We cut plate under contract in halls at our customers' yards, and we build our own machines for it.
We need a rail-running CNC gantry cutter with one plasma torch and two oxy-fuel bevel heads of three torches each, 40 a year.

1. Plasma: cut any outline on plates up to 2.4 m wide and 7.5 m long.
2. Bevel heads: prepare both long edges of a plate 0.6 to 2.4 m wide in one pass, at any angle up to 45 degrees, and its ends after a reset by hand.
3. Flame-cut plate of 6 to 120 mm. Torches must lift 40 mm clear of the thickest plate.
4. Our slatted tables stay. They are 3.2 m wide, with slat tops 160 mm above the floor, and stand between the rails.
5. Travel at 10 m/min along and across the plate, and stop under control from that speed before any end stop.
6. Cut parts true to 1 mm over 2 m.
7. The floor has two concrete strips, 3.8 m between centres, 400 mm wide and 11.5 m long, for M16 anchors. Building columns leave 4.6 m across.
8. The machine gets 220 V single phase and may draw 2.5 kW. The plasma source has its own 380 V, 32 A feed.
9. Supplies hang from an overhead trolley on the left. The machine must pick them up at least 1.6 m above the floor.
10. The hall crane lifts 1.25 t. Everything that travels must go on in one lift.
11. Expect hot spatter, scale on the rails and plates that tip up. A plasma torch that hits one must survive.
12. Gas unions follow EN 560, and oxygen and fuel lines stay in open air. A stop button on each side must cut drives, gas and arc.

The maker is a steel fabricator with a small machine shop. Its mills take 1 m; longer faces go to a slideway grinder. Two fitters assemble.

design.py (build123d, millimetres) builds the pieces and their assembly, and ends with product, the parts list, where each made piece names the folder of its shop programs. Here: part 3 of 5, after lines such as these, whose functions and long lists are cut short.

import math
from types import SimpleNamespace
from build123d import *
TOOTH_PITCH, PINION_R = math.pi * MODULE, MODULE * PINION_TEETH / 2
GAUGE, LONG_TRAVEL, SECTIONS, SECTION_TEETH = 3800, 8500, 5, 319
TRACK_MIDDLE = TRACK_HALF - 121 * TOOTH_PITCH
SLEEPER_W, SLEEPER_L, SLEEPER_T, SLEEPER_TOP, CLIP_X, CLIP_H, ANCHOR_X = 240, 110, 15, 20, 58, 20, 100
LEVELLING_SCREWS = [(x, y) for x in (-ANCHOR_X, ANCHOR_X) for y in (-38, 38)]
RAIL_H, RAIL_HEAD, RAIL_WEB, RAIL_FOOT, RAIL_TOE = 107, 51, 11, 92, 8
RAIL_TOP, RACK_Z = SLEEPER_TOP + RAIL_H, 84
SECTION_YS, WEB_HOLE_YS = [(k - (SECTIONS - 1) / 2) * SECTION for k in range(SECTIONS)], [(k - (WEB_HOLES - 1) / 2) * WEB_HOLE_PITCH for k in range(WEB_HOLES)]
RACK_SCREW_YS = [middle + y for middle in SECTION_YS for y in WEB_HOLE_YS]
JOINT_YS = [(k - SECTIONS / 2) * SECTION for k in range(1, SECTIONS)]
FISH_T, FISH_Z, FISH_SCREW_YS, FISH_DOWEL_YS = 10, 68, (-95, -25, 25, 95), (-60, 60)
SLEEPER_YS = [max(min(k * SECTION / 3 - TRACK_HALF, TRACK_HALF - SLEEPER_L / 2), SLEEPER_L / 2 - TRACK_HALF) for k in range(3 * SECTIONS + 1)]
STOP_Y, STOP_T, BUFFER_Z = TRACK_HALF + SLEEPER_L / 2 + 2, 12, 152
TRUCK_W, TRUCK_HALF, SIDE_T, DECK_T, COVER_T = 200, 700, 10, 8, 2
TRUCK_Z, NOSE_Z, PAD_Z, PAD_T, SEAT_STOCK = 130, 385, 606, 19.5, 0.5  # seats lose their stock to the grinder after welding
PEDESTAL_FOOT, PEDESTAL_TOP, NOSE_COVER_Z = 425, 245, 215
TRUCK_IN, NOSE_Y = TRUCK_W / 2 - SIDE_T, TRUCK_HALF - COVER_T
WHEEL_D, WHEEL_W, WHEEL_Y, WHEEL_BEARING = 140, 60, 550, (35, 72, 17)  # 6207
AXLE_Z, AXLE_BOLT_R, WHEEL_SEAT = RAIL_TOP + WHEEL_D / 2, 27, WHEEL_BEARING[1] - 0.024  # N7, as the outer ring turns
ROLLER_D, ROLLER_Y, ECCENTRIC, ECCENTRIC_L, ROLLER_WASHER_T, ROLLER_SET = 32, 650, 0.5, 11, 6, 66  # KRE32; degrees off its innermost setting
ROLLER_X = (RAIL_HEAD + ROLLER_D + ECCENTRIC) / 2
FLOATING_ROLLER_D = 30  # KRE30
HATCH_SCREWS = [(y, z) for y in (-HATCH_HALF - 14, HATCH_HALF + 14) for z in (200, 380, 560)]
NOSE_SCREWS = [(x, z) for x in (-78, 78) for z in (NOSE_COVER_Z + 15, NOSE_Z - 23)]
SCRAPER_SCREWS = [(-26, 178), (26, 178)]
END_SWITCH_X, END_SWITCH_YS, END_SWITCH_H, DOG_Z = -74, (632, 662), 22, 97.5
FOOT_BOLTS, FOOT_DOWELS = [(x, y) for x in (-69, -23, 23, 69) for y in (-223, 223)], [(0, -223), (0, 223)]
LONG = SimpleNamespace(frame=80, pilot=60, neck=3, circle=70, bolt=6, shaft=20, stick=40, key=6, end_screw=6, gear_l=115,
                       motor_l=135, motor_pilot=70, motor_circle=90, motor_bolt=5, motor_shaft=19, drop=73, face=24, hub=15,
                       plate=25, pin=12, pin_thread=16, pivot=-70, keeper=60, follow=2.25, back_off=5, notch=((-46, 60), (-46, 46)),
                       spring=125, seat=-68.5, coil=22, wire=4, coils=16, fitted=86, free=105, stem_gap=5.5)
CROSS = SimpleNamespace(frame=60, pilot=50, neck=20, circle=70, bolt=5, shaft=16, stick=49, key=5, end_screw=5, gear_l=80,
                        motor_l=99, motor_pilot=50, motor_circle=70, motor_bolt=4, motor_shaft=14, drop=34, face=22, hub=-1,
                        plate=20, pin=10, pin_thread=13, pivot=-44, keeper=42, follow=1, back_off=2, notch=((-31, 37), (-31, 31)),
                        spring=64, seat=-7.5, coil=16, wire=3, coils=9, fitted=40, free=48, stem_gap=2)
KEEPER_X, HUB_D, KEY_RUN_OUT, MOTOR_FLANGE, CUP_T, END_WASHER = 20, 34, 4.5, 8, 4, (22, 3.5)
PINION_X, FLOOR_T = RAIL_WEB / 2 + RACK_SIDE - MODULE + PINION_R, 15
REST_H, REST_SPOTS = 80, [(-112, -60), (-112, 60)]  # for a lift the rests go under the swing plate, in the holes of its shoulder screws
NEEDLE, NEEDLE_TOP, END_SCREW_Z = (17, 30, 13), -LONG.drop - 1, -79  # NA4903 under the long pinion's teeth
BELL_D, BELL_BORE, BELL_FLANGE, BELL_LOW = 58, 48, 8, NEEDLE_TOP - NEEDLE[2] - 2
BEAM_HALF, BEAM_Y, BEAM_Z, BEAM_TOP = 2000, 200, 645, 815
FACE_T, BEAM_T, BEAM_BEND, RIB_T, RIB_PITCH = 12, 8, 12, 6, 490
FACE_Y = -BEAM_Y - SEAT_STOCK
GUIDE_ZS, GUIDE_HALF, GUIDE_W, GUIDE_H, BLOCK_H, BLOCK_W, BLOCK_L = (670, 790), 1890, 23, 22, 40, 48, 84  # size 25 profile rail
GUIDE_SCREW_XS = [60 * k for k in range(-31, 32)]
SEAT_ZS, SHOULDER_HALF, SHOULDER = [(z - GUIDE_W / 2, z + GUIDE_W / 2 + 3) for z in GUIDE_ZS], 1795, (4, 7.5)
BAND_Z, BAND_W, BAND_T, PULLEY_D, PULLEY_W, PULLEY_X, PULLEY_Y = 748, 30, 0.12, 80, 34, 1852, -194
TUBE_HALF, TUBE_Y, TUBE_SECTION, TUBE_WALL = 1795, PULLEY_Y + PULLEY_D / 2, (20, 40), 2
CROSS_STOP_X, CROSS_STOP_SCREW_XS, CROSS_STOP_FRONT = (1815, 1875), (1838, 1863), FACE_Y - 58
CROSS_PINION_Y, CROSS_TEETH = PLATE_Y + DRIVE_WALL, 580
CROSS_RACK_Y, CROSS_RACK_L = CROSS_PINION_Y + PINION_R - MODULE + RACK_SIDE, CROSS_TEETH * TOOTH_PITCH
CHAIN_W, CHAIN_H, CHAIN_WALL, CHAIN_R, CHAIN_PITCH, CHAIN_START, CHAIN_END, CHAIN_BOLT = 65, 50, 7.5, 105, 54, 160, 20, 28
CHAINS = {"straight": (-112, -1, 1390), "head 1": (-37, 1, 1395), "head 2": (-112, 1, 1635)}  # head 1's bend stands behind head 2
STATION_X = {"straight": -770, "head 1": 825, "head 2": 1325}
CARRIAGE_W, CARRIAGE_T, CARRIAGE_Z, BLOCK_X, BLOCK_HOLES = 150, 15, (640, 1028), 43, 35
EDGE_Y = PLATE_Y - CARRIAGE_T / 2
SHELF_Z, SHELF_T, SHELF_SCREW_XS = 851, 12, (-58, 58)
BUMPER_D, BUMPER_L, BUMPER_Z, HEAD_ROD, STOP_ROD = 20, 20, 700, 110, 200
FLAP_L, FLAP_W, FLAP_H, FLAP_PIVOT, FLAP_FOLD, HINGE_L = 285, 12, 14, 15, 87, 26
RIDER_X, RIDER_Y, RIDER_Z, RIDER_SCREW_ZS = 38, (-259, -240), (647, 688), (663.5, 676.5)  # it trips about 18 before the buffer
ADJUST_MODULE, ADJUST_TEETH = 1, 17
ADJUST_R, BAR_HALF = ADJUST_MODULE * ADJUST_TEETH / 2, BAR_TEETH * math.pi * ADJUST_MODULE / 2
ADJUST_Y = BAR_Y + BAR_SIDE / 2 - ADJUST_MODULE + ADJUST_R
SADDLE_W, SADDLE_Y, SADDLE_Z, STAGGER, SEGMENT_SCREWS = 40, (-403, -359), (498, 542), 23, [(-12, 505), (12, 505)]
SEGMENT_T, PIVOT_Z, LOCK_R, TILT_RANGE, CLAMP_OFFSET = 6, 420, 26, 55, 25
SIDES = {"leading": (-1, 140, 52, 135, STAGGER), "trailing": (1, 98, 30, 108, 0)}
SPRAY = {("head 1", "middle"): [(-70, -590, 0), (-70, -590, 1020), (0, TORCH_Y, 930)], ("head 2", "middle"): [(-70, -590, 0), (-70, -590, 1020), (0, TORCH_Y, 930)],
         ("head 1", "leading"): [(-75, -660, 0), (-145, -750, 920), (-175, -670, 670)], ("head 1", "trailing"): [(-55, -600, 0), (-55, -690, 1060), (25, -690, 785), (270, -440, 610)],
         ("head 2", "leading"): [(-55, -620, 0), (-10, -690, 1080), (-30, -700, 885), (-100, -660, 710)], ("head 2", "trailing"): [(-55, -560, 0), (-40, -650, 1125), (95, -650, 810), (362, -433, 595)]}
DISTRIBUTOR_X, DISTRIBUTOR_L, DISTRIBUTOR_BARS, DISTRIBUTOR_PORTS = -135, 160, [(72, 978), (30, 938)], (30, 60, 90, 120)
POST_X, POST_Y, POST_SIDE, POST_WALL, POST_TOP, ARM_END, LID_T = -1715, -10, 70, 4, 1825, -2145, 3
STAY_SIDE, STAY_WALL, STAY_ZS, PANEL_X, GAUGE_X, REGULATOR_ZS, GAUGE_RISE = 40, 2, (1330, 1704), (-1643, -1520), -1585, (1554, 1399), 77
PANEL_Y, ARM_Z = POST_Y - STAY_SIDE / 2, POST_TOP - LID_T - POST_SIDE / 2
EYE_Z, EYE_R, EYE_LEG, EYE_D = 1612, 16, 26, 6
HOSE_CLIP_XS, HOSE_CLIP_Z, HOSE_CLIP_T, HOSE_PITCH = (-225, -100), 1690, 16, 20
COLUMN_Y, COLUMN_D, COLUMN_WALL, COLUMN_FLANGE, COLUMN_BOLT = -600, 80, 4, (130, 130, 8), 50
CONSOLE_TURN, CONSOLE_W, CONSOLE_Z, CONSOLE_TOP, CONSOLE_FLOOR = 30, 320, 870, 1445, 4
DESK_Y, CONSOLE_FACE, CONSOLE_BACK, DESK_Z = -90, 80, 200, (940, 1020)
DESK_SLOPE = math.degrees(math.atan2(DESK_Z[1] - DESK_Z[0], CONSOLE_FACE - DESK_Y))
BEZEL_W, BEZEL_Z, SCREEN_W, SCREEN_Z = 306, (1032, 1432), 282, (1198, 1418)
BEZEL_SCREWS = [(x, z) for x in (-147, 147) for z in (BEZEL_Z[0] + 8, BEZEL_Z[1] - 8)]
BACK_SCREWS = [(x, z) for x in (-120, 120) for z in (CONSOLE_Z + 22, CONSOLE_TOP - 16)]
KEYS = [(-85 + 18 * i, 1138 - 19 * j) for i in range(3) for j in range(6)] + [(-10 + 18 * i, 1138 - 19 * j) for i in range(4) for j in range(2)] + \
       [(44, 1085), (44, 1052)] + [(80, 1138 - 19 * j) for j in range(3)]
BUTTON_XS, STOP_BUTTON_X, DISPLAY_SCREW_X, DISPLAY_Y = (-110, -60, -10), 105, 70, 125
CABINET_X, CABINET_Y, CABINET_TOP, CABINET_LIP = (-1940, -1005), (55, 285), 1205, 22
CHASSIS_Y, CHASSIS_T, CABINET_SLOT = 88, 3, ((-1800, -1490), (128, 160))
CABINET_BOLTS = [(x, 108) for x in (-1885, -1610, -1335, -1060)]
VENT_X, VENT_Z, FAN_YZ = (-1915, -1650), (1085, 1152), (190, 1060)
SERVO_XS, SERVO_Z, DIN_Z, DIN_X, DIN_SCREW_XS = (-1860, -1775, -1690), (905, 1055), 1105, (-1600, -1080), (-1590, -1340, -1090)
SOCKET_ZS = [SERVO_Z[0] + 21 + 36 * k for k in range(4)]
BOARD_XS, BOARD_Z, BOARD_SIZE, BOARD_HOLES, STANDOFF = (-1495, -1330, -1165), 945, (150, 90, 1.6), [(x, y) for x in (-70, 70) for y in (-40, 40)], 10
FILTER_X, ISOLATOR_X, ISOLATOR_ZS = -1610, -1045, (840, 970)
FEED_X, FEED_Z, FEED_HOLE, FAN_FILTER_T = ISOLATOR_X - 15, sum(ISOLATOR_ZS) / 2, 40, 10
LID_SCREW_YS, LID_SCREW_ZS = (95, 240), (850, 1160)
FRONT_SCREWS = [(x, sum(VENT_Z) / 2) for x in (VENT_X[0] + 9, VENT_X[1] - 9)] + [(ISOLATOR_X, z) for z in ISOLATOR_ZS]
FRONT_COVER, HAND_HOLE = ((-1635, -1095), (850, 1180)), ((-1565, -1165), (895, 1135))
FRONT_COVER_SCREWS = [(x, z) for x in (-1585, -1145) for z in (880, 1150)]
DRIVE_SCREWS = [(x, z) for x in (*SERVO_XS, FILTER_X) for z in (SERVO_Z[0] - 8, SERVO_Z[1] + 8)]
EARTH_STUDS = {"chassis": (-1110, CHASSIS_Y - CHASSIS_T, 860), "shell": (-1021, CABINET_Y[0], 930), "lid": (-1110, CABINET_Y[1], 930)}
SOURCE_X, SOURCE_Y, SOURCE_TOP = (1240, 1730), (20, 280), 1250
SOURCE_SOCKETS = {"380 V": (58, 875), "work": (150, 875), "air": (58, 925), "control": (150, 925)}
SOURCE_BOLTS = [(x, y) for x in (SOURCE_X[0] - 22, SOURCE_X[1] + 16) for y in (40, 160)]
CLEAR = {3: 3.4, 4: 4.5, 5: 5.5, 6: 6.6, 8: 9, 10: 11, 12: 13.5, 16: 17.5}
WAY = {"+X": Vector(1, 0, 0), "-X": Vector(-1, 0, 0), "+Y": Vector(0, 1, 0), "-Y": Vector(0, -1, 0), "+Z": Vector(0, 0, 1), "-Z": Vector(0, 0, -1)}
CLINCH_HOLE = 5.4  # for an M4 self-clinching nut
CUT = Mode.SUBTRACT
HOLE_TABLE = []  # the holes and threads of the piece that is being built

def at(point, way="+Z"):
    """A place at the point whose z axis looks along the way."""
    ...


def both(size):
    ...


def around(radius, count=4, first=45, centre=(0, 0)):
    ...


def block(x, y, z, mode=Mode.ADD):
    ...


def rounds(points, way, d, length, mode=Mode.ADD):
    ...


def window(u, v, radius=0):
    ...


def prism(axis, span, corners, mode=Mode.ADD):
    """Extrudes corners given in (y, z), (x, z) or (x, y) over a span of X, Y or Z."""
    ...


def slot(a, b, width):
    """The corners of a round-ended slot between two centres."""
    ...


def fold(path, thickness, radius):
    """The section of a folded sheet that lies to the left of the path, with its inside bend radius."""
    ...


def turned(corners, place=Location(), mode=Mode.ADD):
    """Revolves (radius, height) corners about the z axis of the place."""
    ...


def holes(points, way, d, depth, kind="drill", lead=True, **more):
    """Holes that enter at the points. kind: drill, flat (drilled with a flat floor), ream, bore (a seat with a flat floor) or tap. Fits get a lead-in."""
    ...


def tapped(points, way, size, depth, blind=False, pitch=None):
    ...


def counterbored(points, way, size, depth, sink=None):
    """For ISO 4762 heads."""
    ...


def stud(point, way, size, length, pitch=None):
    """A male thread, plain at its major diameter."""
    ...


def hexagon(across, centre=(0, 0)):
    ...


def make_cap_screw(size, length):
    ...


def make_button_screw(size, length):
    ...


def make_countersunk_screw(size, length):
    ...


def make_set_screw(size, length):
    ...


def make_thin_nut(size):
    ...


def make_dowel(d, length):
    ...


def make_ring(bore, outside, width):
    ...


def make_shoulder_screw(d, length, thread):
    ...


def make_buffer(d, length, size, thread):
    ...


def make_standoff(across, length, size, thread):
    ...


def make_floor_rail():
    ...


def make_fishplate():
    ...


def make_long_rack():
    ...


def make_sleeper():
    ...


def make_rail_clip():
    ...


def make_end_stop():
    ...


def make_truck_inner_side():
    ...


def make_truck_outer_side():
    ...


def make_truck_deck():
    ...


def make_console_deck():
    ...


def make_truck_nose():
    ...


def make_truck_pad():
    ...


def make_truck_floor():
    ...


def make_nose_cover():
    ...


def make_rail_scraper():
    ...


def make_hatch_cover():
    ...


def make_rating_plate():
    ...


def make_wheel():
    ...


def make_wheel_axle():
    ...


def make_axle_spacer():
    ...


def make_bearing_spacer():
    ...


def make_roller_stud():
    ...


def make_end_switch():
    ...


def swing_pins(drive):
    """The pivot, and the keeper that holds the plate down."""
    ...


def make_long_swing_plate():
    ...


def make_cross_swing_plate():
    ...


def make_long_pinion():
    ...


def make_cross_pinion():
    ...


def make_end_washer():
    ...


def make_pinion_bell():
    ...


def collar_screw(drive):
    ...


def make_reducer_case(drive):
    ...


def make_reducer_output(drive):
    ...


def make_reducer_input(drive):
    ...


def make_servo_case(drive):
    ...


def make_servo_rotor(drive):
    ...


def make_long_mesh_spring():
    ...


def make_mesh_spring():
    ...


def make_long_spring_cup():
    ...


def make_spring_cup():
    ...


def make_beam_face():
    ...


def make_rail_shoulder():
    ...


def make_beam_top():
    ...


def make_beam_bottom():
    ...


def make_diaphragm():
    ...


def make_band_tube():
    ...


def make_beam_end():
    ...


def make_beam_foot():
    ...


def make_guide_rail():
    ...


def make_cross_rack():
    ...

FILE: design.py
def make_hose_eye():
    with BuildPart() as eye:
        with BuildLine(Plane.XZ) as path:
            Line((0, -EYE_R), (EYE_LEG, -EYE_R))
            ThreePointArc((EYE_LEG, -EYE_R), (EYE_LEG + EYE_R, 0), (EYE_LEG, EYE_R))
            Line((EYE_LEG, EYE_R), (0, EYE_R))
        with BuildSketch(Plane.YZ), Locations((0, -EYE_R)):
            Circle(EYE_D / 2)
        sweep(path=path.line)
    return eye.part


def make_regulator():
    with BuildPart() as body:  # behind the panel
        turned([(0, 0), (27, 0), (27, 22), (20, 30), (20, 46), (0, 46)], at((0, 0, 0), "+Y"))
        block(both(11), (0, 22), (20, GAUGE_RISE + 11))
        stud((0, 0, 0), "-Y", 30, 16, 1.5)
        rounds([(0, 28, 0)], "+X", 14, 72)
        rounds([(0, 40, 0)], "+Y", 14, 20)
        tapped([(0, 0, GAUGE_RISE)], "+Y", 14, 14, pitch=1.5)
    return body.part


def make_regulator_knob():
    with BuildPart() as knob:
        turned([(0, 0), (22, 0), (22, 10), (18, 14), (18, 30), (23, 34), (23, 56, 6), (0, 56)])
        rounds([(x, y, 36) for x, y in around(26, 8)], "+Z", 10, 20, CUT)
        tapped([(0, 0, 0)], "+Z", 30, 17, pitch=1.5)
    return knob.part


def make_gauge_case():
    with BuildPart() as case:
        turned([(0, 0), (33, 0), (33, 22), (35, 22), (35, 28), (31, 28), (31, 22), (0, 22)])
        stud((0, 0, 0), "-Z", 14, 13, 1.5)
    return case.part


def make_gauge_dial():
    with BuildPart() as dial:
        rounds([(0, 0, 22)], "+Z", 61.9, 3)
        with Locations(*[Rot(0, 0, 27 * k - 45) * Pos(25, 0, 25) for k in range(11)]):
            Box(7, 1, 1, mode=CUT)
        with Locations(Rot(0, 0, 225) * Pos(8, 0, 25)):
            Box(28, 1.5, 2)
        rounds([(0, 0, 25)], "+Z", 7, 1.5)
    return dial.part


# ---------------------------------------------------------------- console

def make_console_column():
    with BuildPart() as column:
        turned(window((COLUMN_D / 2 - COLUMN_WALL, COLUMN_D / 2), (NOSE_Z + COLUMN_FLANGE[2], CONSOLE_Z - COLUMN_FLANGE[2])))
    return column.part


def make_column_flange():
    with BuildPart() as flange:
        w, d, t = COLUMN_FLANGE
        prism("Z", (0, t), window(both(w / 2), both(d / 2), 14))
        holes([(0, 0, t)], "-Z", 60, t)
        holes([(x, y, t) for x in both(COLUMN_BOLT) for y in both(COLUMN_BOLT)], "-Z", CLEAR[8], t)
    return flange.part


def console_outline():
    return [(CONSOLE_BACK, CONSOLE_TOP), (CONSOLE_FACE, CONSOLE_TOP), (CONSOLE_FACE, DESK_Z[1]), (DESK_Y, DESK_Z[0]), (DESK_Y, CONSOLE_Z)]


def on_desk(x):
    """A place on the middle line of the sloping desk."""
    return Pos(x, (DESK_Y + CONSOLE_FACE) / 2, sum(DESK_Z) / 2) * Rot(DESK_SLOPE, 0, 0)


def make_console_skin():
    with BuildPart() as skin:
        prism("X", both(CONSOLE_W / 2 - COVER_T), fold([(CONSOLE_BACK, CONSOLE_TOP - 28), *console_outline()], COVER_T, 2))
        prism("Y", (CONSOLE_FACE, CONSOLE_FACE + COVER_T), window(both(BEZEL_W / 2 - 16), (BEZEL_Z[0] + 16, BEZEL_Z[1] - 16), 4), CUT)
        holes([(x, CONSOLE_FACE, z) for x, z in BEZEL_SCREWS], "+Y", CLINCH_HOLE, COVER_T)
        holes([(x, CONSOLE_BACK, z) for x, z in BACK_SCREWS if z > DESK_Z[1]], "-Y", CLINCH_HOLE, COVER_T)
        holes([on_desk(x).position for x in (*BUTTON_XS, STOP_BUTTON_X)], Vector(0, math.sin(math.radians(DESK_SLOPE)), -math.cos(math.radians(DESK_SLOPE))), 22.4, COVER_T)
        holes([(x, DISPLAY_Y, CONSOLE_TOP) for x in both(DISPLAY_SCREW_X)], "-Z", CLEAR[4], COVER_T)
        holes([(0, DISPLAY_Y, CONSOLE_TOP)], "-Z", 12, COVER_T)
    return skin.part


def make_console_side():
    with BuildPart() as side:
        radii = (4, 4, 2, 4, 0)
        prism("X", (0, COVER_T), [*[(*c, r) for c, r in zip(console_outline(), radii)], (CONSOLE_BACK, CONSOLE_Z)])
    return side.part


def make_console_floor():
    with BuildPart() as floor:
        prism("X", both(CONSOLE_W / 2 - COVER_T), fold([(DESK_Y + COVER_T, CONSOLE_Z), (CONSOLE_BACK, CONSOLE_Z), (CONSOLE_BACK, CONSOLE_Z + 34)], CONSOLE_FLOOR, 4))
        holes([(0, 0, CONSOLE_Z)], "+Z", 60, CONSOLE_FLOOR)
        holes([(x, y, CONSOLE_Z) for x in both(COLUMN_BOLT) for y in both(COLUMN_BOLT)], "+Z", CLEAR[8], CONSOLE_FLOOR)
        tapped([(x, CONSOLE_BACK, z) for x, z in BACK_SCREWS if z < DESK_Z[1]], "-Y", 4, CONSOLE_FLOOR)
    return floor.part


def make_console_back():
    with BuildPart() as back:
        span = (CONSOLE_BACK, CONSOLE_BACK + COVER_T)
        prism("Y", span, window(both(CONSOLE_W / 2), (CONSOLE_Z + 4, CONSOLE_TOP - 4), 3))
        holes([(x, span[1], z) for x, z in BACK_SCREWS], "-Y", CLEAR[4], COVER_T)
        for k in range(5):
            prism("Y", span, slot((-90, 1300 + 16 * k), (90, 1300 + 16 * k), 5), CUT)
    return back.part


def make_controller():
    with BuildPart() as case:
        prism("Y", (CONSOLE_FACE - 6, CONSOLE_FACE), window(both(BEZEL_W / 2), BEZEL_Z, 5))
        block(both(BEZEL_W / 2 - 19), (CONSOLE_FACE, CONSOLE_FACE + 62), (BEZEL_Z[0] + 19, BEZEL_Z[1] - 19))
        block(both(SCREEN_W / 2), (CONSOLE_FACE - 6, CONSOLE_FACE - 2), SCREEN_Z, CUT)
        keypad(0.05, CUT)
        holes([(x, CONSOLE_FACE - 6, z) for x, z in BEZEL_SCREWS], "+Y", CLEAR[4], 6)
    return case.part


def keypad(play, mode):
    block((-94 - play, 89 + play), (CONSOLE_FACE - 3 - play, CONSOLE_FACE - 1 + play), (1035 - play, 1147 + play), mode)
    with Locations(*[(x, CONSOLE_FACE - 5.5, z) for x, z in KEYS]):
        Box(14 + 2 * play, 6, 13 + 2 * play, mode=mode)


def make_keypad():
    with BuildPart() as keys:
        keypad(0, Mode.ADD)
    return keys.part


def make_screen():
    with BuildPart() as screen:
        block(both(SCREEN_W / 2 - 0.05), (CONSOLE_FACE - 5, CONSOLE_FACE - 2), (SCREEN_Z[0] + 0.05, SCREEN_Z[1] - 0.05))
    return screen.part


def make_jog_pad():
    with BuildPart() as pad:
        prism("Y", (CONSOLE_FACE - 30, CONSOLE_FACE - 6), window((94, 146), (1052, 1142), 10))
        rounds([(x, CONSOLE_FACE - 29, z) for x in (108, 132) for z in (1075, 1097, 1119)], "-Y", 12, 3)
    return pad.part


def make_height_display():
    with BuildPart() as display:
        prism("Y", (DISPLAY_Y - 35, DISPLAY_Y + 35), window(both(90), (CONSOLE_TOP, CONSOLE_TOP + 60), 3))
        block(both(84), (DISPLAY_Y - 35, DISPLAY_Y - 33), (CONSOLE_TOP + 6, CONSOLE_TOP + 54), CUT)
        tapped([(x, DISPLAY_Y, CONSOLE_TOP) for x in both(DISPLAY_SCREW_X)], "+Z", 4, 9, True)
    return display.part


def make_display_window():
    with BuildPart() as pane:
        block((-55, 15), (DISPLAY_Y - 34, DISPLAY_Y - 33), (CONSOLE_TOP + 24, CONSOLE_TOP + 44))
    return pane.part


def make_button(head, height):
    with BuildPart() as button:
        turned([(0, 0), (14.5, 0), (14.5, 8), (10, 8), (10, height - 8), (head / 2, height - 8), (head / 2, height, 3), (0, height)])
        stud((0, 0, 0), "-Z", 22, 14, 1)
        rounds([(0, 0, -14)], "-Z", 20, 28)
    return button.part


def make_button_nut():
    with BuildPart() as nut:
        prism("Z", (0, 6), hexagon(27))
        tapped([(0, 0, 0)], "+Z", 22, 6, pitch=1)
    return nut.part


# ---------------------------------------------------------------- cabinet and plasma source

def make_cabinet_shell():
    with BuildPart() as shell:
        front, top = CABINET_Y[0], CABINET_TOP - COVER_T - 0.3
        prism("X", CABINET_X, fold([(front, top), (front, BEAM_TOP), (CABINET_Y[1] - COVER_T - 0.3, BEAM_TOP)], COVER_T, 2))
        prism("Y", (front, front + COVER_T), window((VENT_X[0] + 20, VENT_X[1] - 20), (VENT_Z[0] + 6, VENT_Z[1] - 6), 4), CUT)
        prism("Z", (BEAM_TOP, BEAM_TOP + COVER_T), window(*CABINET_SLOT, 10), CUT)
        holes([(x, y, BEAM_TOP) for x, y in CABINET_BOLTS], "+Z", CLEAR[8], COVER_T)
        holes([(FEED_X, front, FEED_Z)], "+Y", FEED_HOLE, COVER_T)
        prism("Y", (front, front + COVER_T), window(*HAND_HOLE, 10), CUT)  # to the back of the chassis
        holes([(x, front, z) for x, z in FRONT_SCREWS + FRONT_COVER_SCREWS], "+Y", CLINCH_HOLE, COVER_T)
        holes([EARTH_STUDS["shell"]], "+Y", 5, COVER_T)
    return shell.part


def cabinet_end(side):
    """An end wall with lips for the lid; its outer face is x = 0."""
    front, back, low, top = CABINET_Y[0] + COVER_T, CABINET_Y[1] - COVER_T, BEAM_TOP + COVER_T, CABINET_TOP - COVER_T
    lip, corner = -side * CABINET_LIP, CABINET_LIP + 1
    prism("X", (0, -side * COVER_T), [(front, low, 2.5), (back - 6, low), (back - 6, top - 6), (front, top - 6)])
    prism("Y", (front, back - corner), fold([(0, top - 10), (0, top), (lip, top)][::side], COVER_T, 2))
    prism("Z", (low, top - corner), fold([(0, back - 10), (0, back), (lip, back)][::side], COVER_T, 2))
    holes([(-side * 14, y, top) for y in LID_SCREW_YS], "-Z", CLINCH_HOLE, COVER_T)
    holes([(-side * 14, back, z) for z in LID_SCREW_ZS], "-Y", CLINCH_HOLE, COVER_T)


def make_cabinet_left_end():
    with BuildPart() as end:
        cabinet_end(-1)
    return end.part


def make_cabinet_right_end():
    with BuildPart() as end:
        cabinet_end(1)
        y, z = FAN_YZ
        for k in range(-4, 5):  # fan inlet
            reach = math.sqrt(55 ** 2 - (11 * k) ** 2) - 3
            prism("X", (-COVER_T, 0), slot((y - reach, z + 11 * k), (y + reach, z + 11 * k), 7), CUT)
        holes([(0, y + a, z + b) for a in both(52.5) for b in both(52.5)], "-X", CLEAR[4], COVER_T)  # 120 mm fan
    return end.part


def make_cabinet_lid():
    with BuildPart() as lid:
        xs = (CABINET_X[0] + 14, CABINET_X[1] - 14)
        prism("X", CABINET_X, fold([(CABINET_Y[1], BEAM_TOP), (CABINET_Y[1], CABINET_TOP), (CABINET_Y[0], CABINET_TOP)], COVER_T, 2))
        holes([(x, y, CABINET_TOP) for x in xs for y in LID_SCREW_YS], "-Z", 5, COVER_T)
        holes([(x, CABINET_Y[1], z) for x in xs for z in LID_SCREW_ZS] + [EARTH_STUDS["lid"]], "-Y", 5, COVER_T)
    return lid.part

def make_cabinet_chassis():
    with BuildPart() as chassis:
        back, low = CHASSIS_Y - CHASSIS_T, BEAM_TOP + COVER_T
        prism("X", (CABINET_X[0] + 30, CABINET_X[1] - 30), fold([(back, 1165), (back, low), (CABINET_SLOT[1][0] - 6, low)], CHASSIS_T, 3))
        holes([(x, y, low) for x, y in CABINET_BOLTS], "+Z", CLEAR[8], CHASSIS_T)
        holes([(x, CHASSIS_Y, z) for x, z in DRIVE_SCREWS + [(x, DIN_Z) for x in DIN_SCREW_XS]], "-Y", CLINCH_HOLE, CHASSIS_T)
        tapped([(x + a, CHASSIS_Y, BOARD_Z + b) for x in BOARD_XS for a, b in BOARD_HOLES], "-Y", 3, CHASSIS_T)
        holes([EARTH_STUDS["chassis"]], "+Y", 5, CHASSIS_T)
        holes([(FEED_X, CHASSIS_Y, FEED_Z)], "-Y", FEED_HOLE, CHASSIS_T)
    return chassis.part


def make_panel_unit(width, depth):
    with BuildPart() as unit:
        block(both(width / 2), (0, depth), SERVO_Z)
        block(both(width / 2), (0, 3), (SERVO_Z[0] - 15, SERVO_Z[1] + 15))
        for z in SOCKET_ZS:  # mains, motor, encoder and command
            block((-width / 2 + 6, -width / 2 + 22), (depth, depth + 8), (z - 14, z + 14))
        with Locations(*[(width / 2, 15 + 9 * k, sum(SERVO_Z) / 2) for k in range(depth // 9 - 2)]):
            Box(20, 5, 120, mode=CUT)
        holes([(0, 0, z) for z in (SERVO_Z[0] - 8, SERVO_Z[1] + 8)], "+Y", CLEAR[4], 3)
    return unit.part


def make_din_rail():
    with BuildPart() as rail:  # EN 60715, 35 x 7.5
        half = [(0, 13.5), (6.5, 13.5), (6.5, 17.5), (7.5, 17.5), (7.5, 12.5), (1, 12.5)]
        prism("X", DIN_X, half + [(y, -z) for y, z in half[::-1]])
        holes([(x, 0, 0) for x in DIN_SCREW_XS], "+Y", CLEAR[4], 1)
    return rail.part


def make_din_unit(width, height, depth):
    with BuildPart() as unit:
        block(both(width / 2), (4, depth - 14), both(height / 2))
        block(both(width / 2), (4, depth), both(height / 4))
        block(both(width), (6.5, 7.5), both(17.5), CUT)
        block(both(width), (4, 7.5), both(15), CUT)
        poles = max(round(width / 18), 1)
        rounds([((k - (poles - 1) / 2) * width / poles, depth - 14, z) for k in range(poles) for z in both(0.38 * height)], "-Y", 6, 5, CUT)
    return unit.part


def make_relay_board():
    with BuildPart() as board:
        w, h, t = BOARD_SIZE
        prism("Z", (0, t), window(both(w / 2), both(h / 2)))
        holes([(x, y, t) for x, y in BOARD_HOLES], "-Z", 3.2, t)
    return board.part


def make_cabinet_fan():
    with BuildPart() as fan:
        prism("Z", (0, 25), window(both(60), both(60), 6))
        rounds([(0, 0, 0)], "+Z", 114, 25, CUT)
        rounds([(0, 0, 0)], "+Z", 44, 24)
        with Locations(Rot(0, 0, 45) * Pos(0, 0, 1.5), Rot(0, 0, -45) * Pos(0, 0, 1.5)):
            Box(118, 5, 3)
        with Locations(*[Rot(0, 0, 360 * k / 7) * Pos(37, 0, 14) * Rot(35, 0, 0) for k in range(7)]):
            Box(36, 24, 1.5)
        holes([(x, y, 0) for x in both(52.5) for y in both(52.5)], "+Z", CLEAR[4], 25)
    return fan.part


def make_fan_filter():
    with BuildPart() as grille:  # the fan blows in through its mat and keeps the cabinet above the room's pressure
        prism("Z", (0, FAN_FILTER_T), window(both(62), both(62), 8))
        rounds([(0, 0, 0)], "+Z", 114, FAN_FILTER_T - 2, CUT)
        for k in range(-4, 5):
            reach = math.sqrt(55 ** 2 - (11 * k) ** 2) - 4
            prism("Z", (0, FAN_FILTER_T), slot((-reach, 11 * k), (reach, 11 * k), 8), CUT)
        holes([(x, y, 0) for x in both(52.5) for y in both(52.5)], "+Z", CLEAR[4], FAN_FILTER_T)
    return grille.part


def make_filter_vent():
    with BuildPart() as vent:
        y = CABINET_Y[0]
        prism("Y", (y - 5, y), window(VENT_X, VENT_Z, 4))
        with Locations(*[(sum(VENT_X) / 2, y, VENT_Z[0] + 13.5 + 8 * k) for k in range(6)]):
            Box(VENT_X[1] - VENT_X[0] - 44, 12, 2.5, mode=CUT)
        holes([(x, y, sum(VENT_Z) / 2) for x in (VENT_X[0] + 9, VENT_X[1] - 9)], "-Y", CLEAR[4], 5)
    return vent.part


def make_cabinet_cover():
    with BuildPart() as cover:
        prism("Y", (CABINET_Y[0] - COVER_T, CABINET_Y[0]), window(*FRONT_COVER, 6))
        holes([(x, CABINET_Y[0], z) for x, z in FRONT_COVER_SCREWS], "-Y", CLEAR[4], COVER_T)
    return cover.part


def make_main_switch():
    with BuildPart() as switch:
        y, z = CABINET_Y[0], FEED_Z
        prism("Y", (y - 32, y), window((ISOLATOR_X - 40, ISOLATOR_X + 40), (ISOLATOR_ZS[0] - 20, ISOLATOR_ZS[1] + 15), 5))
        rounds([(ISOLATOR_X, y - 32, z)], "-Y", 44, 4)
        block((ISOLATOR_X - 5, ISOLATOR_X + 5), (y - 49, y - 35), (z - 20, z + 20))
        counterbored([(ISOLATOR_X, y - 32, z) for z in ISOLATOR_ZS], "+Y", 4, 32, 27)
    return switch.part


def make_plasma_source():
    with BuildPart() as case:
        (left, right), (front, back) = SOURCE_X, SOURCE_Y
        prism("X", SOURCE_X, [(front, BEAM_TOP), (back, BEAM_TOP), (back, SOURCE_TOP, 10), (front, SOURCE_TOP, 10)])
        block((left - 36, right + 30), (front + 5, back - 5), (BEAM_TOP, BEAM_TOP + 4))
        holes([(x, y, BEAM_TOP) for x, y in SOURCE_BOLTS], "+Z", CLEAR[8], 4)
        with Locations(*[at((x, (front + back) / 2, SOURCE_TOP - 2), "+Y") for x in (left + 50, right - 50)]):  # lifting eyes
            Torus(39, 9)
        with Locations(*[(x, back, 900 + 22 * k) for k in range(10) for x in (left + 130, right - 130)]):
            Box(180, 6, 8, mode=CUT)
        block((left - 9, left), (140, 185), (1180, 1215))  # switch
    return case.part


def make_source_panel():
    with BuildPart() as panel:
        prism("X", (SOURCE_X[0] - 3, SOURCE_X[0]), window((SOURCE_Y[0] + 6, SOURCE_Y[1] - 50), (BEAM_TOP + 30, SOURCE_TOP - 8), 6))
        block((SOURCE_X[0] - 3, SOURCE_X[0]), (139.9, 185.1), (1179.9, 1215.1), CUT)
        rounds([(SOURCE_X[0] - 3, y, 1130) for y in (78, 118)], "-X", 24, 14)
        rounds([(SOURCE_X[0] - 3, 100, 900)], "-X", 34, 14)
        rounds([(SOURCE_X[0] - 3, y, z) for y, z in SOURCE_SOCKETS.values()], "-X", 20, 8)
    return panel.part


# ---------------------------------------------------------------- assembly

S235, DC01, C45, FREE_STEEL, ALU, BRASS = "mild steel S235", "steel DC01", "steel C45", "free-cutting steel 11SMnPb30", "aluminium 6061-T6", "brass C360"
DARK, GREY, LIGHT, BLACK = "#45494c paint", "#7d8284 paint", "#d9dadb paint", "#17181a plastic"
DRAG_CHAIN = "nylon drag chain 38 x 50, R105, PA6-GF30, cambered, self-supporting length FLg 2 m at 1 kg/m of fill, with end brackets"
CROSS_REDUCER = "planetary reducer size 60, 30:1, 44 N m, output on taper roller bearings for 2800 N radial"
TORCH_MOUNT = "floating breakaway torch mount, stroke 10, with neodymium magnet 400 N and 24 V switch"
NEEDLE_BEARING = "needle roller bearing NA4903-2RS 17 x 30 x 13"
OXYGEN_UNION, FUEL_UNION = (f"{gas} hose union to EN 560, {hand}-hand nut, M10x1 stem" for gas, hand in (("oxygen", "right"), ("fuel", "left")))
PIECES, COPIES = {}, {}
HERE = Location()
ENDS = (HERE, Rot(0, 0, 180))
TRUCKS = {"left": Pos(-GAUGE / 2, 0) * ENDS[1], "right": Pos(GAUGE / 2, 0)}
TRACKS = {side: Pos(0, TRACK_MIDDLE) * place for side, place in TRUCKS.items()}
LEFT, RIGHT, GANTRY = {"left": TRUCKS["left"]}, {"right": TRUCKS["right"]}, {"gantry": HERE}
STATIONS = {name: Pos(x, 0) for name, x in STATION_X.items()}
STRAIGHT, HEAD_1, HEAD_2 = ({name: place} for name, place in STATIONS.items())
HEADS = {**HEAD_1, **HEAD_2}
LONG_DRIVES = {side: place * Pos(PINION_X, 0, TRUCK_Z + FLOOR_T) for side, place in TRUCKS.items()}
CROSS_DRIVE = {"cross": STATIONS["straight"] * Pos(0, CROSS_PINION_Y, SHELF_Z) * Rot(0, 0, -90)}
DRIVES = {**LONG_DRIVES, **CROSS_DRIVE}
DRIVE_SIZES = {"left": LONG, "right": LONG, "cross": CROSS}
CROSS_TURN = Rot(0, 0, math.degrees(STATION_X["straight"] / PINION_R) % 360)
WHEELS = {f"{side} {end} wheel": Pos(place.position.X, y, AXLE_Z) * Rot(0, 0, place.orientation.Z) * Rot(0, 90, 0) * ENDS[1]
          for side, place in TRUCKS.items() for end, y in zip(("front", "rear"), both(WHEEL_Y))}
# the eccentrics of the left truck are set to the rail; the right one has smaller rollers, turned out, which let it float 1.75 each way
ROLLERS = {f"{side} roller {2 * i + j + 1}": place * Pos(x, y, TRUCK_Z) * ENDS[(x > 0) == (side == "left")] * Rot(0, 0, ROLLER_SET * (side == "left"))
           for side, place in TRUCKS.items() for i, y in enumerate(both(ROLLER_Y)) for j, x in enumerate(both(ROLLER_X))}
GUIDING, FLOATING = ({name: place for name, place in ROLLERS.items() if name.startswith(side)} for side in TRUCKS)
PULLEYS = {"left pulley": Pos(-PULLEY_X, 0, BAND_Z) * Rot(0, 180, 0), "right pulley": Pos(PULLEY_X, 0, BAND_Z)}
CROSS_STOPS = {"left stop": Pos(0, 0, BUMPER_Z) * Rot(0, 180, 0), "right stop": Pos(0, 0, BUMPER_Z)}
ROD_SEATS = {"head 1": STATIONS["head 1"] * at((-CARRIAGE_W / 2, EDGE_Y, BUMPER_Z), "-X"), "right stop": at((CROSS_STOP_X[0], EDGE_Y, BUMPER_Z), "-X")}
ARM_PIVOT = STATIONS["head 2"] * Pos(-CARRIAGE_W / 2 - FLAP_PIVOT, EDGE_Y, BUMPER_Z)
BUFFERS = {"left stop": at((-CROSS_STOP_X[0], EDGE_Y, BUMPER_Z), "+X"), "head 1": ROD_SEATS["head 1"] * Pos(0, 0, HEAD_ROD),
           "buffer arm": ARM_PIVOT * at((-FLAP_L, 0, 0), "-X"), "right stop": ROD_SEATS["right stop"] * Pos(0, 0, STOP_ROD)}
RIGHT_EDGE, RIDER = Pos(CARRIAGE_W / 2, 0), (CARRIAGE_W / 2 + RIDER_X, sum(RIDER_Y) / 2)
LANES = {name: Pos(hand * CHAIN_START, lane) * ENDS[hand < 0] for name, (lane, hand, _) in CHAINS.items()}
SLIDES = {f"{head} {side}": place * Pos(hand * offset, 0) for head, place in HEADS.items() for side, (hand, offset, *_) in SIDES.items()}
LEADING, TRAILING = ({name: place for name, place in SLIDES.items() if name.endswith(side)} for side in SIDES)
SIDE_OF = {name: SIDES[name.split()[-1]] for name in SLIDES}
SEGMENTS = {name: place * Pos(0, SADDLE_Y[0] - SIDE_OF[name][4], PIVOT_Z) for name, place in SLIDES.items()}
TILTS = {name: place * Pos(0, -SEGMENT_T) * Rot(0, SIDE_OF[name][0] * SIDE_OF[name][2], 0) for name, place in SEGMENTS.items()}
SIDE_TORCHES = {name: place * Pos(0, -CLAMP_OFFSET, -SIDE_OF[name][3]) for name, place in TILTS.items()}
ADJUSTERS = {name: place * Pos(0, ADJUST_Y) * Rot(0, 0, (270 - math.degrees((SIDE_OF[name][0] * SIDE_OF[name][1] - math.pi * ADJUST_MODULE / 2) / ADJUST_R)) % (360 / ADJUST_TEETH))
             for name, place in SLIDES.items()}
BAR_PORTS = [[at((DISTRIBUTOR_X, y, z), "-X"), *[at((DISTRIBUTOR_X + x, y, z - 15), "-Z") for x in DISTRIBUTOR_PORTS]] for y, z in DISTRIBUTOR_BARS]
POST, PANEL = {"post": Pos(POST_X, POST_Y)}, {"panel": Pos(GAUGE_X, PANEL_Y + 2)}
COLUMN = Pos(-GAUGE / 2, COLUMN_Y)
CONSOLE = {"console": COLUMN * Rot(0, 0, CONSOLE_TURN)}
CHASSIS = {"chassis": Pos(0, CHASSIS_Y)}
BOARDS = {name: Pos(x, CHASSIS_Y + STANDOFF, BOARD_Z) * Rot(-90, 0, 0) for name, x in zip(STATIONS, BOARD_XS)}
DIN_UNITS = {"Circuit breaker": (-1578, 36, 80, 72), "Contactor": (-1533, 45, 80, 90), "DC contactor": (-1484, 45, 80, 90), "Plasma contactor": (-1433, 54, 88, 100),
             "Safety relay": (-1393, 23, 96, 110), "Control supply": (-1358, 32, 124, 102), "Power supply": (-1285, 86, 124, 128), "Terminal block": (-1170, 108, 50, 45)}
HOSE_CLIPS = [*[Pos(x, POST_SIDE / 2, ARM_Z) for x in HOSE_CLIP_XS], Pos(0, POST_SIDE / 2, HOSE_CLIP_Z) * Rot(0, 90, 0)]
EARTHS = {name: at(point, "-Y" if name == "lid" else "+Y") for name, point in EARTH_STUDS.items()}
CLINCHED = {"Console skin-1": [CONSOLE["console"] * spot for spot in [at((x, CONSOLE_FACE + COVER_T, z), "+Y") for x, z in BEZEL_SCREWS] +
                               [at((x, CONSOLE_BACK - COVER_T, z), "-Y") for x, z in BACK_SCREWS if z > DESK_Z[1]]],
            "Cabinet shell-1": [at((x, CABINET_Y[0] + COVER_T, z), "+Y") for x, z in FRONT_SCREWS + FRONT_COVER_SCREWS],
            "Cabinet chassis-1": [at((x, CHASSIS_Y - CHASSIS_T, z), "-Y") for x, z in DRIVE_SCREWS + [(x, DIN_Z) for x in DIN_SCREW_XS]],
            **{f"Cabinet {side} end-1": [at((x, y, CABINET_TOP - 2 * COVER_T), "-Z") for y in LID_SCREW_YS] + [at((x, CABINET_Y[1] - 2 * COVER_T, z), "-Y") for z in LID_SCREW_ZS]
               for side, x in (("left", CABINET_X[0] + 14), ("right", CABINET_X[1] - 14))}}
PEDESTAL_SLOPE = math.degrees(math.atan2(PAD_Z - NOSE_Z, PEDESTAL_FOOT - PEDESTAL_TOP))


def made(material, finish, **more):
    return dict(material=material, finish=finish, **more)


def bought(name, finish=None, grams=None, **more):
    return dict(bought=name, **{key: value for key, value in dict(finish=finish, grams=grams, **more).items() if value})


def copies(name, shape, units, spots, piece):
    """Places the shape at each spot of each unit, and enters it in the parts list with its threads."""
    threads = [{"male": h["kind"] == "stud", "d": h["d"], "pitch": h["pitch"], "from": h["at"], "to": h["at"] + h["way"] * h["depth"]} for h in HOLE_TABLE if "pitch" in h]
    HOLE_TABLE.clear()
    folder = {} if "bought" in piece else {"folder": name.lower().replace(" ", "_")}
    PIECES[name] = {**folder, **piece, **({"threads": threads} if threads else {})}
    places = [(unit, frame * spot) for unit, frame in units.items() for spot in (spots(unit) if callable(spots) else spots if isinstance(spots, list) else [spots])]
    COPIES[name] = [(f"{name}-{k}", unit, place) for k, (unit, place) in enumerate(places, 1)]
    return [place * shape for _, place in places]


def screws(name, standard, size, length, units, points, way):
    """Standard screws whose heads look along the way."""
    shape = {"ISO4762": make_cap_screw, "ISO7380": make_button_screw, "ISO10642": make_countersunk_screw, "ISO4026": make_set_screw}[standard](size, length)
    spots = lambda unit: [p if isinstance(p, Location) else at(p, way) for p in (points(unit) if callable(points) else points)]
    return copies(name, shape, units, spots, bought(f"{standard} M{size}x{length}"))


def bearing_ring(name, size, outer, units, spots):
    bore, outside, width, shoulder = {"6000": (10, 26, 8, 15.1), "6001": (12, 28, 8, 17.1), "6207": (*WHEEL_BEARING, 47)}[size]
    shape = make_ring(shoulder + 0.1, outside, width) if outer else make_ring(bore, shoulder, width)
    piece = bought("ball bearing 6207-2RS 35 x 72 x 17", "steel", 200 if outer else 90) if size == "6207" else bought(f"BEARING {size}")
    return copies(name, shape, units, spots, piece)


def din_unit(name, article, finish, grams):
    x, *size = DIN_UNITS[name]
    return copies(name, make_din_unit(*size), CHASSIS, Pos(x, 0, DIN_Z), bought(f"{article}, DIN clip", finish, grams))


def on_spring(drive, beyond):
    """A place on the mesh spring's axis, so far beyond its seat."""
    return at((drive.seat + beyond, drive.spring, drive.plate / 2), "+X")


def on_spray(head, side, z):
    """The point of a hose bundle's course at this height, and its direction there."""
    corners = [Vector(p) for p in SPRAY[head, side][1:]]
    a, b = next((a, b) for a, b in zip(corners, corners[1:]) if a.Z > z > b.Z)
    return a + (b - a) * ((z - a.Z) / (b.Z - a.Z)), b - a


def of(name, *units):
    """The copies of a piece, in the given units or in all."""
    return [copy for copy, unit, _ in COPIES[name] if not units or unit in units]


def one(name, *units):
    return of(name, *units)[0]


def group(names, *units):
    return [copy for name in names.split(", ") for copy in of(name, *units)]


def place_of(copy):
    return next(place for name, _, place in COPIES[copy.rpartition("-")[0]] if name == copy)


def turn(place, way):
    return (place * Pos(way)).position - place.position


def put(names, way, travel):
    return [{"put": [names] if isinstance(names, str) else names, "from": WAY.get(way, way), "travel": travel}]


def each(names, way, travel):
    return [step for name in names for step in put(name, way, travel)]


def along(names, travel=50, way="+Z"):
    """Steps in which each copy comes along its own axis."""
    sets = {}
    for name in names:
        sets.setdefault(tuple(round(v, 6) + 0 for v in turn(place_of(name), WAY[way])), []).append(name)
    return [step for direction, members in sets.items() for step in put(members, direction, travel)]


def bench(name, steps, way=None, travel=0, path=None):
    """A group that is built aside and then put in."""
    return [{"group": name, "steps": steps}, {"put": [f"@{name}"], **({"path": path} if path else {"from": WAY.get(way, way), "travel": travel})}]


def cable(d, finish, *course, radius=CHAIN_R):
    """A cable along a course of corners, which it rounds; a body's name in the course carries the corners that follow."""
    corners, body = [], "gantry"
    for item in course:
        if isinstance(item, str):
            body = item
        else:
            corners.append((body, Vector(item)))
    legs = [b[1] - a[1] for a, b in zip(corners, corners[1:])]
    tans = [0, *[max(math.tan(math.radians(a.get_angle(b)) / 2), 1e-6) for a, b in zip(legs, legs[1:])], 0]
    through = [[*corners[0], legs[0].normalized()]]
    for k, (body, p) in enumerate(corners[1:-1], 1):
        a, b = legs[k - 1].normalized(), legs[k].normalized()
        reach = tans[k] * min(radius, *[0.99 * legs[j].length / (tans[j] + tans[j + 1]) for j in (k - 1, k)])
        through += [[body, q, way] for q, way in ((p - a * reach, a), (p + b * reach, b)) if (q - through[-1][1]).length > 3]
    through = [spot for spot in through if (spot[1] - corners[-1][1]).length > 3] + [[*corners[-1], legs[-1].normalized()]]
    return {"d": d, "finish": finish, "through": [[body, [round(v, 2) for v in p], [round(v, 4) for v in way]] for body, p, way in through]}


if __name__ == "__main__":
    assembly = Compound(children=[
        *copies("Sleeper", make_sleeper(), TRACKS, [Pos(0, y) for y in (-STOP_Y, *SLEEPER_YS, STOP_Y)], made(S235, GREY)),  # Sleeper
        *screws("Levelling screw", "ISO4026", 12, SLEEPER_TOP, TRACKS, [(x, y + b, SLEEPER_TOP) for y in (-STOP_Y, *SLEEPER_YS, STOP_Y) for x, b in LEVELLING_SCREWS], "+Z"),  # Levelling screw
        *copies("Floor rail", make_floor_rail(), TRACKS, [Pos(0, y, SLEEPER_TOP) for y in SECTION_YS], bought("machine rail 24 kg/m, head ground, 2 m", "steel", 48000, material="steel")),  # Floor rail
        *copies("Fishplate", make_fishplate(), TRACKS, [Pos(-RAIL_WEB / 2, y, FISH_Z) for y in JOINT_YS], made(S235, "blackened steel")),  # Fishplate
        *copies("Fishplate dowel", make_dowel(10, 20), TRACKS, [at((-RAIL_WEB / 2 - FISH_T, y + b, FISH_Z), "+X") for y in JOINT_YS for b in FISH_DOWEL_YS], bought("ISO2338 10x20")),  # Fishplate dowel
        *screws("Fishplate screw", "ISO4762", 10, 20, TRACKS, [(-RAIL_WEB / 2 - FISH_T, y + b, FISH_Z) for y in JOINT_YS for b in FISH_SCREW_YS], "-X"),  # Fishplate screw
        *copies("Rail clip", make_rail_clip(), TRACKS, [Pos(0, y) * end * Pos(CLIP_X, 0, SLEEPER_TOP) for y in SLEEPER_YS for end in ENDS], bought("forged adjustable rail clip for M12", "blackened steel", 330)),  # Rail clip
        *screws("Clip screw", "ISO4762", 12, 35, TRACKS, [(x, y, SLEEPER_TOP + CLIP_H) for y in SLEEPER_YS for x in both(CLIP_X)], "+Z"),  # Clip screw
        *copies("Long rack", make_long_rack(), TRACKS, Pos(RAIL_WEB / 2, 0, RACK_Z), bought("steel rack module 2, 20 x 20, teeth hardened, four lengths of 2 m between two of 1 m", "blackened steel", 27800)),  # Long rack
        *screws("Long rack screw", "ISO4762", 6, 20, TRACKS, [(-RAIL_WEB / 2, y, RACK_Z) for y in RACK_SCREW_YS], "-X"),  # Long rack screw
        *copies("End stop", make_end_stop(), TRACKS, [end * Pos(0, STOP_Y) for end in ENDS], made(S235, DARK)),  # End stop
        *screws("End stop screw", "ISO4762", 12, 25, TRACKS, [(x, y, SLEEPER_TOP + STOP_T) for y in both(STOP_Y) for x in both(CLIP_X)], "+Z"),  # End stop screw
        *copies("Rail buffer", make_buffer(40, 60, 8, 12), TRACKS, [end * at((0, STOP_Y - SLEEPER_L / 2, BUFFER_Z), "-Y") for end in ENDS], bought("rubber buffer 40 x 60 with M8 stud", "black rubber", 110)),  # Rail buffer
        *copies("Switch dog", make_standoff(13, 95, 8, 12), TRACKS, [end * at((END_SWITCH_X, STOP_Y - SLEEPER_L / 2, DOG_Z), "-Y") for end in ENDS], bought("steel hexagon standoff M8 x 95", "zinc steel", 105)),  # Switch dog

        *copies("Truck inner side", make_truck_inner_side(), TRUCKS, HERE, made(S235, DARK)),  # Truck inner side
        *copies("Truck outer side", make_truck_outer_side(), TRUCKS, HERE, made(S235, DARK)),  # Truck outer side
        *copies("Truck deck", make_truck_deck(), TRUCKS, lambda side: list(ENDS[side == "left":]), made(S235, DARK)),  # Truck deck
        *copies("Console deck", make_console_deck(), LEFT, HERE, made(S235, DARK)),  # Console deck
        *copies("Truck nose", make_truck_nose(), TRUCKS, list(ENDS), made(S235, DARK)),  # Truck nose
        *copies("Truck pad", make_truck_pad(), TRUCKS, HERE, made(S235, DARK)),  # Truck pad
        *copies("Truck floor", make_truck_floor(), LONG_DRIVES, HERE, made(S235, DARK)),  # Truck floor
        *copies("Drive rest", make_standoff(17, REST_H, 10, FLOOR_T), LONG_DRIVES, [Pos(p) for p in REST_SPOTS], bought("steel hexagon standoff M10 x 80", "zinc steel", 155)),  # Drive rest
        *copies("Nose cover", make_nose_cover(), TRUCKS, list(ENDS), made(DC01, "#b4b6b6 paint")),  # Nose cover
        *screws("Nose cover screw", "ISO7380", 6, 10, TRUCKS, [end * at((x, TRUCK_HALF, z), "+Y") for end in ENDS for x, z in NOSE_SCREWS], None),  # Nose cover screw
        *copies("Rail scraper", make_rail_scraper(), TRUCKS, list(ENDS), made(C45, "blackened steel")),  # Rail scraper
        *screws("Scraper screw", "ISO7380", 6, 10, TRUCKS, [end * at((x, NOSE_Y + 3, z), "+Y") for end in ENDS for x, z in SCRAPER_SCREWS], None),  # Scraper screw
        *copies("Hatch cover", make_hatch_cover(), TRUCKS, HERE, made(DC01, DARK)),  # Hatch cover
        *screws("Hatch screw", "ISO7380", 6, 10, TRUCKS, [(TRUCK_W / 2 + COVER_T, y, z) for y, z in HATCH_SCREWS], "+X"),  # Hatch screw
        *copies("Rating plate", make_rating_plate(), RIGHT, Pos(0, -PEDESTAL_FOOT, NOSE_Z) * Rot(PEDESTAL_SLOPE, 0, 0) * Pos(0, 175), made("aluminium 5052-H32", "aluminium")),  # Rating plate
        *copies("Wheel", make_wheel(), WHEELS, HERE, made(C45, "steel")),  # Wheel
        *bearing_ring("Wheel bearing outer ring", "6207", True, WHEELS, [flip * Pos(0, 0, WHEEL_W / 2 - WHEEL_BEARING[2]) for flip in (HERE, Rot(180, 0, 0))]),  # Wheel bearing outer ring
        *bearing_ring("Wheel bearing inner ring", "6207", False, WHEELS, [flip * Pos(0, 0, WHEEL_W / 2 - WHEEL_BEARING[2]) for flip in (HERE, Rot(180, 0, 0))]),  # Wheel bearing inner ring
        *copies("Bearing spacer", make_bearing_spacer(), WHEELS, Pos(0, 0, WHEEL_BEARING[2] - WHEEL_W / 2), made(S235, "steel")),  # Bearing spacer
        *copies("Axle spacer", make_axle_spacer(), WHEELS, [flip * Pos(0, 0, WHEEL_W / 2) for flip in (HERE, Rot(180, 0, 0))], made(S235, "steel")),  # Axle spacer
        *copies("Wheel axle", make_wheel_axle(), WHEELS, HERE, made(C45, "blackened steel")),  # Wheel axle
        *screws("Axle screw", "ISO4762", 6, 16, WHEELS, [(x, y, TRUCK_W / 2 + 6) for x, y in around(AXLE_BOLT_R, 3, 0)], "+Z"),  # Axle screw
        *copies("Guide roller stud", make_roller_stud(), GUIDING, HERE, bought("cam follower KRE32 with eccentric collar", "steel", 45)),  # Guide roller stud
        *copies("Guide roller", make_ring(16.06, ROLLER_D, 13), GUIDING, Pos(ECCENTRIC, 0, -14), bought("cam follower KRE32 with eccentric collar", "steel", 60)),  # Guide roller
        *copies("Floating roller stud", make_roller_stud(), FLOATING, HERE, bought("cam follower KRE30 with eccentric collar", "steel", 45)),  # Floating roller stud
        *copies("Floating roller", make_ring(16.06, FLOATING_ROLLER_D, 13), FLOATING, Pos(ECCENTRIC, 0, -14), bought("cam follower KRE30 with eccentric collar", "steel", 50)),  # Floating roller
        *copies("Roller washer", make_ring(15.1, 36, ROLLER_WASHER_T), ROLLERS, Pos(0, 0, DECK_T), bought("thick washer DIN 7349 15 x 36 x 6", "zinc steel", 40)),  # Roller washer
        *copies("Roller nut", make_thin_nut(12), ROLLERS, Pos(0, 0, DECK_T + ROLLER_WASHER_T), bought("ISO4035 M12x1.5")),  # Roller nut
        *copies("End switch", make_end_switch(), TRUCKS, list(ENDS), bought("inductive block sensor 24 V, range 8, IP67", BLACK, 70)),  # End switch
        *screws("End switch screw", "ISO4762", 4, 25, TRUCKS, [end * at((END_SWITCH_X, y, TRUCK_Z - END_SWITCH_H + 4.5), "-Z") for end in ENDS for y in END_SWITCH_YS], None),  # End switch screw

        *copies("Long swing plate", make_long_swing_plate(), LONG_DRIVES, HERE, made(S235, "blackened steel")),  # Long swing plate
        *copies("Long pinion", make_long_pinion(), LONG_DRIVES, HERE, made("alloy steel 42CrMo4", "steel")),  # Long pinion
        *copies("Needle bearing inner ring", make_ring(NEEDLE[0], 22, NEEDLE[2]), LONG_DRIVES, Pos(0, 0, NEEDLE_TOP - NEEDLE[2]), bought(NEEDLE_BEARING, "steel", 15)),  # Needle bearing inner ring
        *copies("Needle bearing outer ring", make_ring(22.04, *NEEDLE[1:]), LONG_DRIVES, Pos(0, 0, NEEDLE_TOP - NEEDLE[2]), bought(NEEDLE_BEARING, "steel", 25)),  # Needle bearing outer ring
        *copies("Pinion bell", make_pinion_bell(), LONG_DRIVES, HERE, made(C45, "blackened steel")),  # Pinion bell
        *screws("Long pinion screw", "ISO4762", LONG.end_screw, 80, LONG_DRIVES, [(0, 0, END_SCREW_Z)], "-Z"),  # Long pinion screw
        *copies("Long reducer case", make_reducer_case(LONG), LONG_DRIVES, HERE, bought("planetary reducer size 80, 30:1, 110 N m", "aluminium", 2100)),  # Long reducer case
        *copies("Long reducer output", make_reducer_output(LONG), LONG_DRIVES, HERE, bought("planetary reducer size 80, 30:1, 110 N m", "steel", 800)),  # Long reducer output
        *copies("Long reducer input", make_reducer_input(LONG), LONG_DRIVES, HERE, bought("planetary reducer size 80, 30:1, 110 N m", "steel", 130)),  # Long reducer input
        *copies("Long servo stator", make_servo_case(LONG), LONG_DRIVES, HERE, bought("AC servo motor 220 V 750 W, 2.4 N m, 3000 rpm, 17-bit encoder", BLACK, 2100)),  # Long servo stator
        *copies("Long servo rotor", make_servo_rotor(LONG), LONG_DRIVES, HERE, bought("AC servo motor 220 V 750 W, 2.4 N m, 3000 rpm, 17-bit encoder", "steel", 800)),  # Long servo rotor
        *screws("Long reducer screw", "ISO4762", LONG.bolt, 45, LONG_DRIVES, [(x, y, -BELL_FLANGE) for x, y in around(LONG.circle / 2)], "-Z"),  # Long reducer screw
        *screws("Long servo screw", "ISO4762", LONG.motor_bolt, 16, LONG_DRIVES, [(x, y, LONG.plate + LONG.gear_l + MOTOR_FLANGE) for x, y in around(LONG.motor_circle / 2)], "+Z"),  # Long servo screw
        *copies("Long shoulder screw", make_shoulder_screw(LONG.pin, LONG.plate, LONG.pin_thread), LONG_DRIVES, [Pos(p) for p in swing_pins(LONG)], bought("shoulder screw ISO 7379 12 x 25, M10", "blackened steel", 46)),  # Long shoulder screw
        *copies("Long mesh spring", make_long_mesh_spring(), LONG_DRIVES, on_spring(LONG, 0), made("spring steel", "blackened steel")),  # Long mesh spring
        *copies("Long spring cup", make_long_spring_cup(), LONG_DRIVES, on_spring(LONG, LONG.fitted), made(FREE_STEEL, "blackened steel")),  # Long spring cup
        *screws("Long preload screw", "ISO4026", 10, 35, LONG_DRIVES, [on_spring(LONG, LONG.fitted + CUP_T + 35)], None),  # Long preload screw
        *copies("Cross swing plate", make_cross_swing_plate(), CROSS_DRIVE, HERE, made(S235, "blackened steel")),  # Cross swing plate
        *copies("Cross pinion", make_cross_pinion(), CROSS_DRIVE, CROSS_TURN, made("alloy steel 42CrMo4", "steel")),  # Cross pinion
        *copies("End washer", make_end_washer(), CROSS_DRIVE, at((0, 0, END_WASHER[1] + 0.5 - CROSS.drop), "-Z"), bought("countersunk shaft end washer 22 x 3.5 for M5", "blackened steel", 9)),  # End washer
        *screws("Cross pinion screw", "ISO10642", CROSS.end_screw, 16, CROSS_DRIVE, [(0, 0, 0.6 - CROSS.drop)], "-Z"),  # Cross pinion screw
        *copies("Cross reducer case", make_reducer_case(CROSS), CROSS_DRIVE, HERE, bought(CROSS_REDUCER, "aluminium", 850)),  # Cross reducer case
        *copies("Cross reducer output", make_reducer_output(CROSS), CROSS_DRIVE, CROSS_TURN, bought(CROSS_REDUCER, "steel", 250)),  # Cross reducer output
        *copies("Cross reducer input", make_reducer_input(CROSS), CROSS_DRIVE, HERE, bought(CROSS_REDUCER, "steel", 90)),  # Cross reducer input
        *copies("Cross servo stator", make_servo_case(CROSS), CROSS_DRIVE, HERE, bought("AC servo motor 220 V 400 W, 1.27 N m, 3000 rpm, 17-bit encoder", BLACK, 950)),  # Cross servo stator
        *copies("Cross servo rotor", make_servo_rotor(CROSS), CROSS_DRIVE, HERE, bought("AC servo motor 220 V 400 W, 1.27 N m, 3000 rpm, 17-bit encoder", "steel", 350)),  # Cross servo rotor
        *screws("Cross reducer screw", "ISO4762", CROSS.bolt, 30, CROSS_DRIVE, [(x, y, 0) for x, y in around(CROSS.circle / 2)], "-Z"),  # Cross reducer screw
        *screws("Cross servo screw", "ISO4762", CROSS.motor_bolt, 16, CROSS_DRIVE, [(x, y, CROSS.plate + CROSS.gear_l + MOTOR_FLANGE) for x, y in around(CROSS.motor_circle / 2)], "+Z"),  # Cross servo screw
        *screws("Collar screw", "ISO4762", 5, 16, DRIVES, lambda u: [collar_screw(DRIVE_SIZES[u])], "-Y"),  # Collar screw
        *copies("Shoulder screw", make_shoulder_screw(CROSS.pin, CROSS.plate, CROSS.pin_thread), CROSS_DRIVE, [Pos(p) for p in swing_pins(CROSS)], bought("shoulder screw ISO 7379 10 x 20, M8", "blackened steel", 26)),  # Shoulder screw

        *copies("Mesh spring", make_mesh_spring(), CROSS_DRIVE, on_spring(CROSS, 0), made("spring steel", "blackened steel")),  # Mesh spring
        *copies("Spring cup", make_spring_cup(), CROSS_DRIVE, on_spring(CROSS, CROSS.fitted), made(FREE_STEEL, "blackened steel")),  # Spring cup
        *screws("Preload screw", "ISO4026", 10, 20, CROSS_DRIVE, [on_spring(CROSS, CROSS.fitted + CUP_T + 20)], None),  # Preload screw

        *copies("Beam face", make_beam_face(), GANTRY, HERE, made(S235, DARK)),  # Beam face
        *copies("Rail shoulder", make_rail_shoulder(), GANTRY, [Pos(0, FACE_Y, z) for z, _ in SEAT_ZS], made(S235, DARK)),  # Rail shoulder
        *copies("Beam top", make_beam_top(), GANTRY, HERE, made(S235, DARK)),  # Beam top
        *copies("Beam bottom", make_beam_bottom(), GANTRY, HERE, made(S235, DARK)),  # Beam bottom
        *copies("Diaphragm", make_diaphragm(), GANTRY, [Pos(k * RIB_PITCH, 0) for k in range(-3, 4)], made(S235, DARK)),  # Diaphragm
        *copies("Band tube", make_band_tube(), GANTRY, Pos(0, TUBE_Y, BAND_Z), made(S235, DARK)),  # Band tube
        *copies("Beam end", make_beam_end(), GANTRY, [Pos(x, 0) for x in both(BEAM_HALF - RIB_T / 2)], made(S235, DARK)),  # Beam end
        *copies("Beam foot", make_beam_foot(), TRUCKS, HERE, made(S235, DARK)),  # Beam foot
        *screws("Beam bolt", "ISO4762", 12, 35, TRUCKS, [(x, y, PAD_Z) for x, y in FOOT_BOLTS], "-Z"),  # Beam bolt
        *copies("Beam dowel", make_dowel(10, 36), TRUCKS, [Pos(x, y, BEAM_Z - 37) for x, y in FOOT_DOWELS], bought("ISO2338 10x36")),  # Beam dowel
        *copies("Guide rail", make_guide_rail(), GANTRY, [Pos(0, -BEAM_Y, z) for z in GUIDE_ZS], bought("profile rail size 25, HGR25, 3780 long", "blackened steel", 12200, material="steel")),  # Guide rail
        *screws("Guide screw", "ISO4762", 6, 20, GANTRY, [(x, 9 - BEAM_Y - GUIDE_H, z) for z in GUIDE_ZS for x in GUIDE_SCREW_XS], "-Y"),  # Guide screw
        *copies("Cross rack", make_cross_rack(), GANTRY, Pos(0, CROSS_RACK_Y, BEAM_TOP), bought("steel rack module 2, 20 x 20, teeth hardened, two lengths of 1.8 m", "blackened steel", 10100)),  # Cross rack
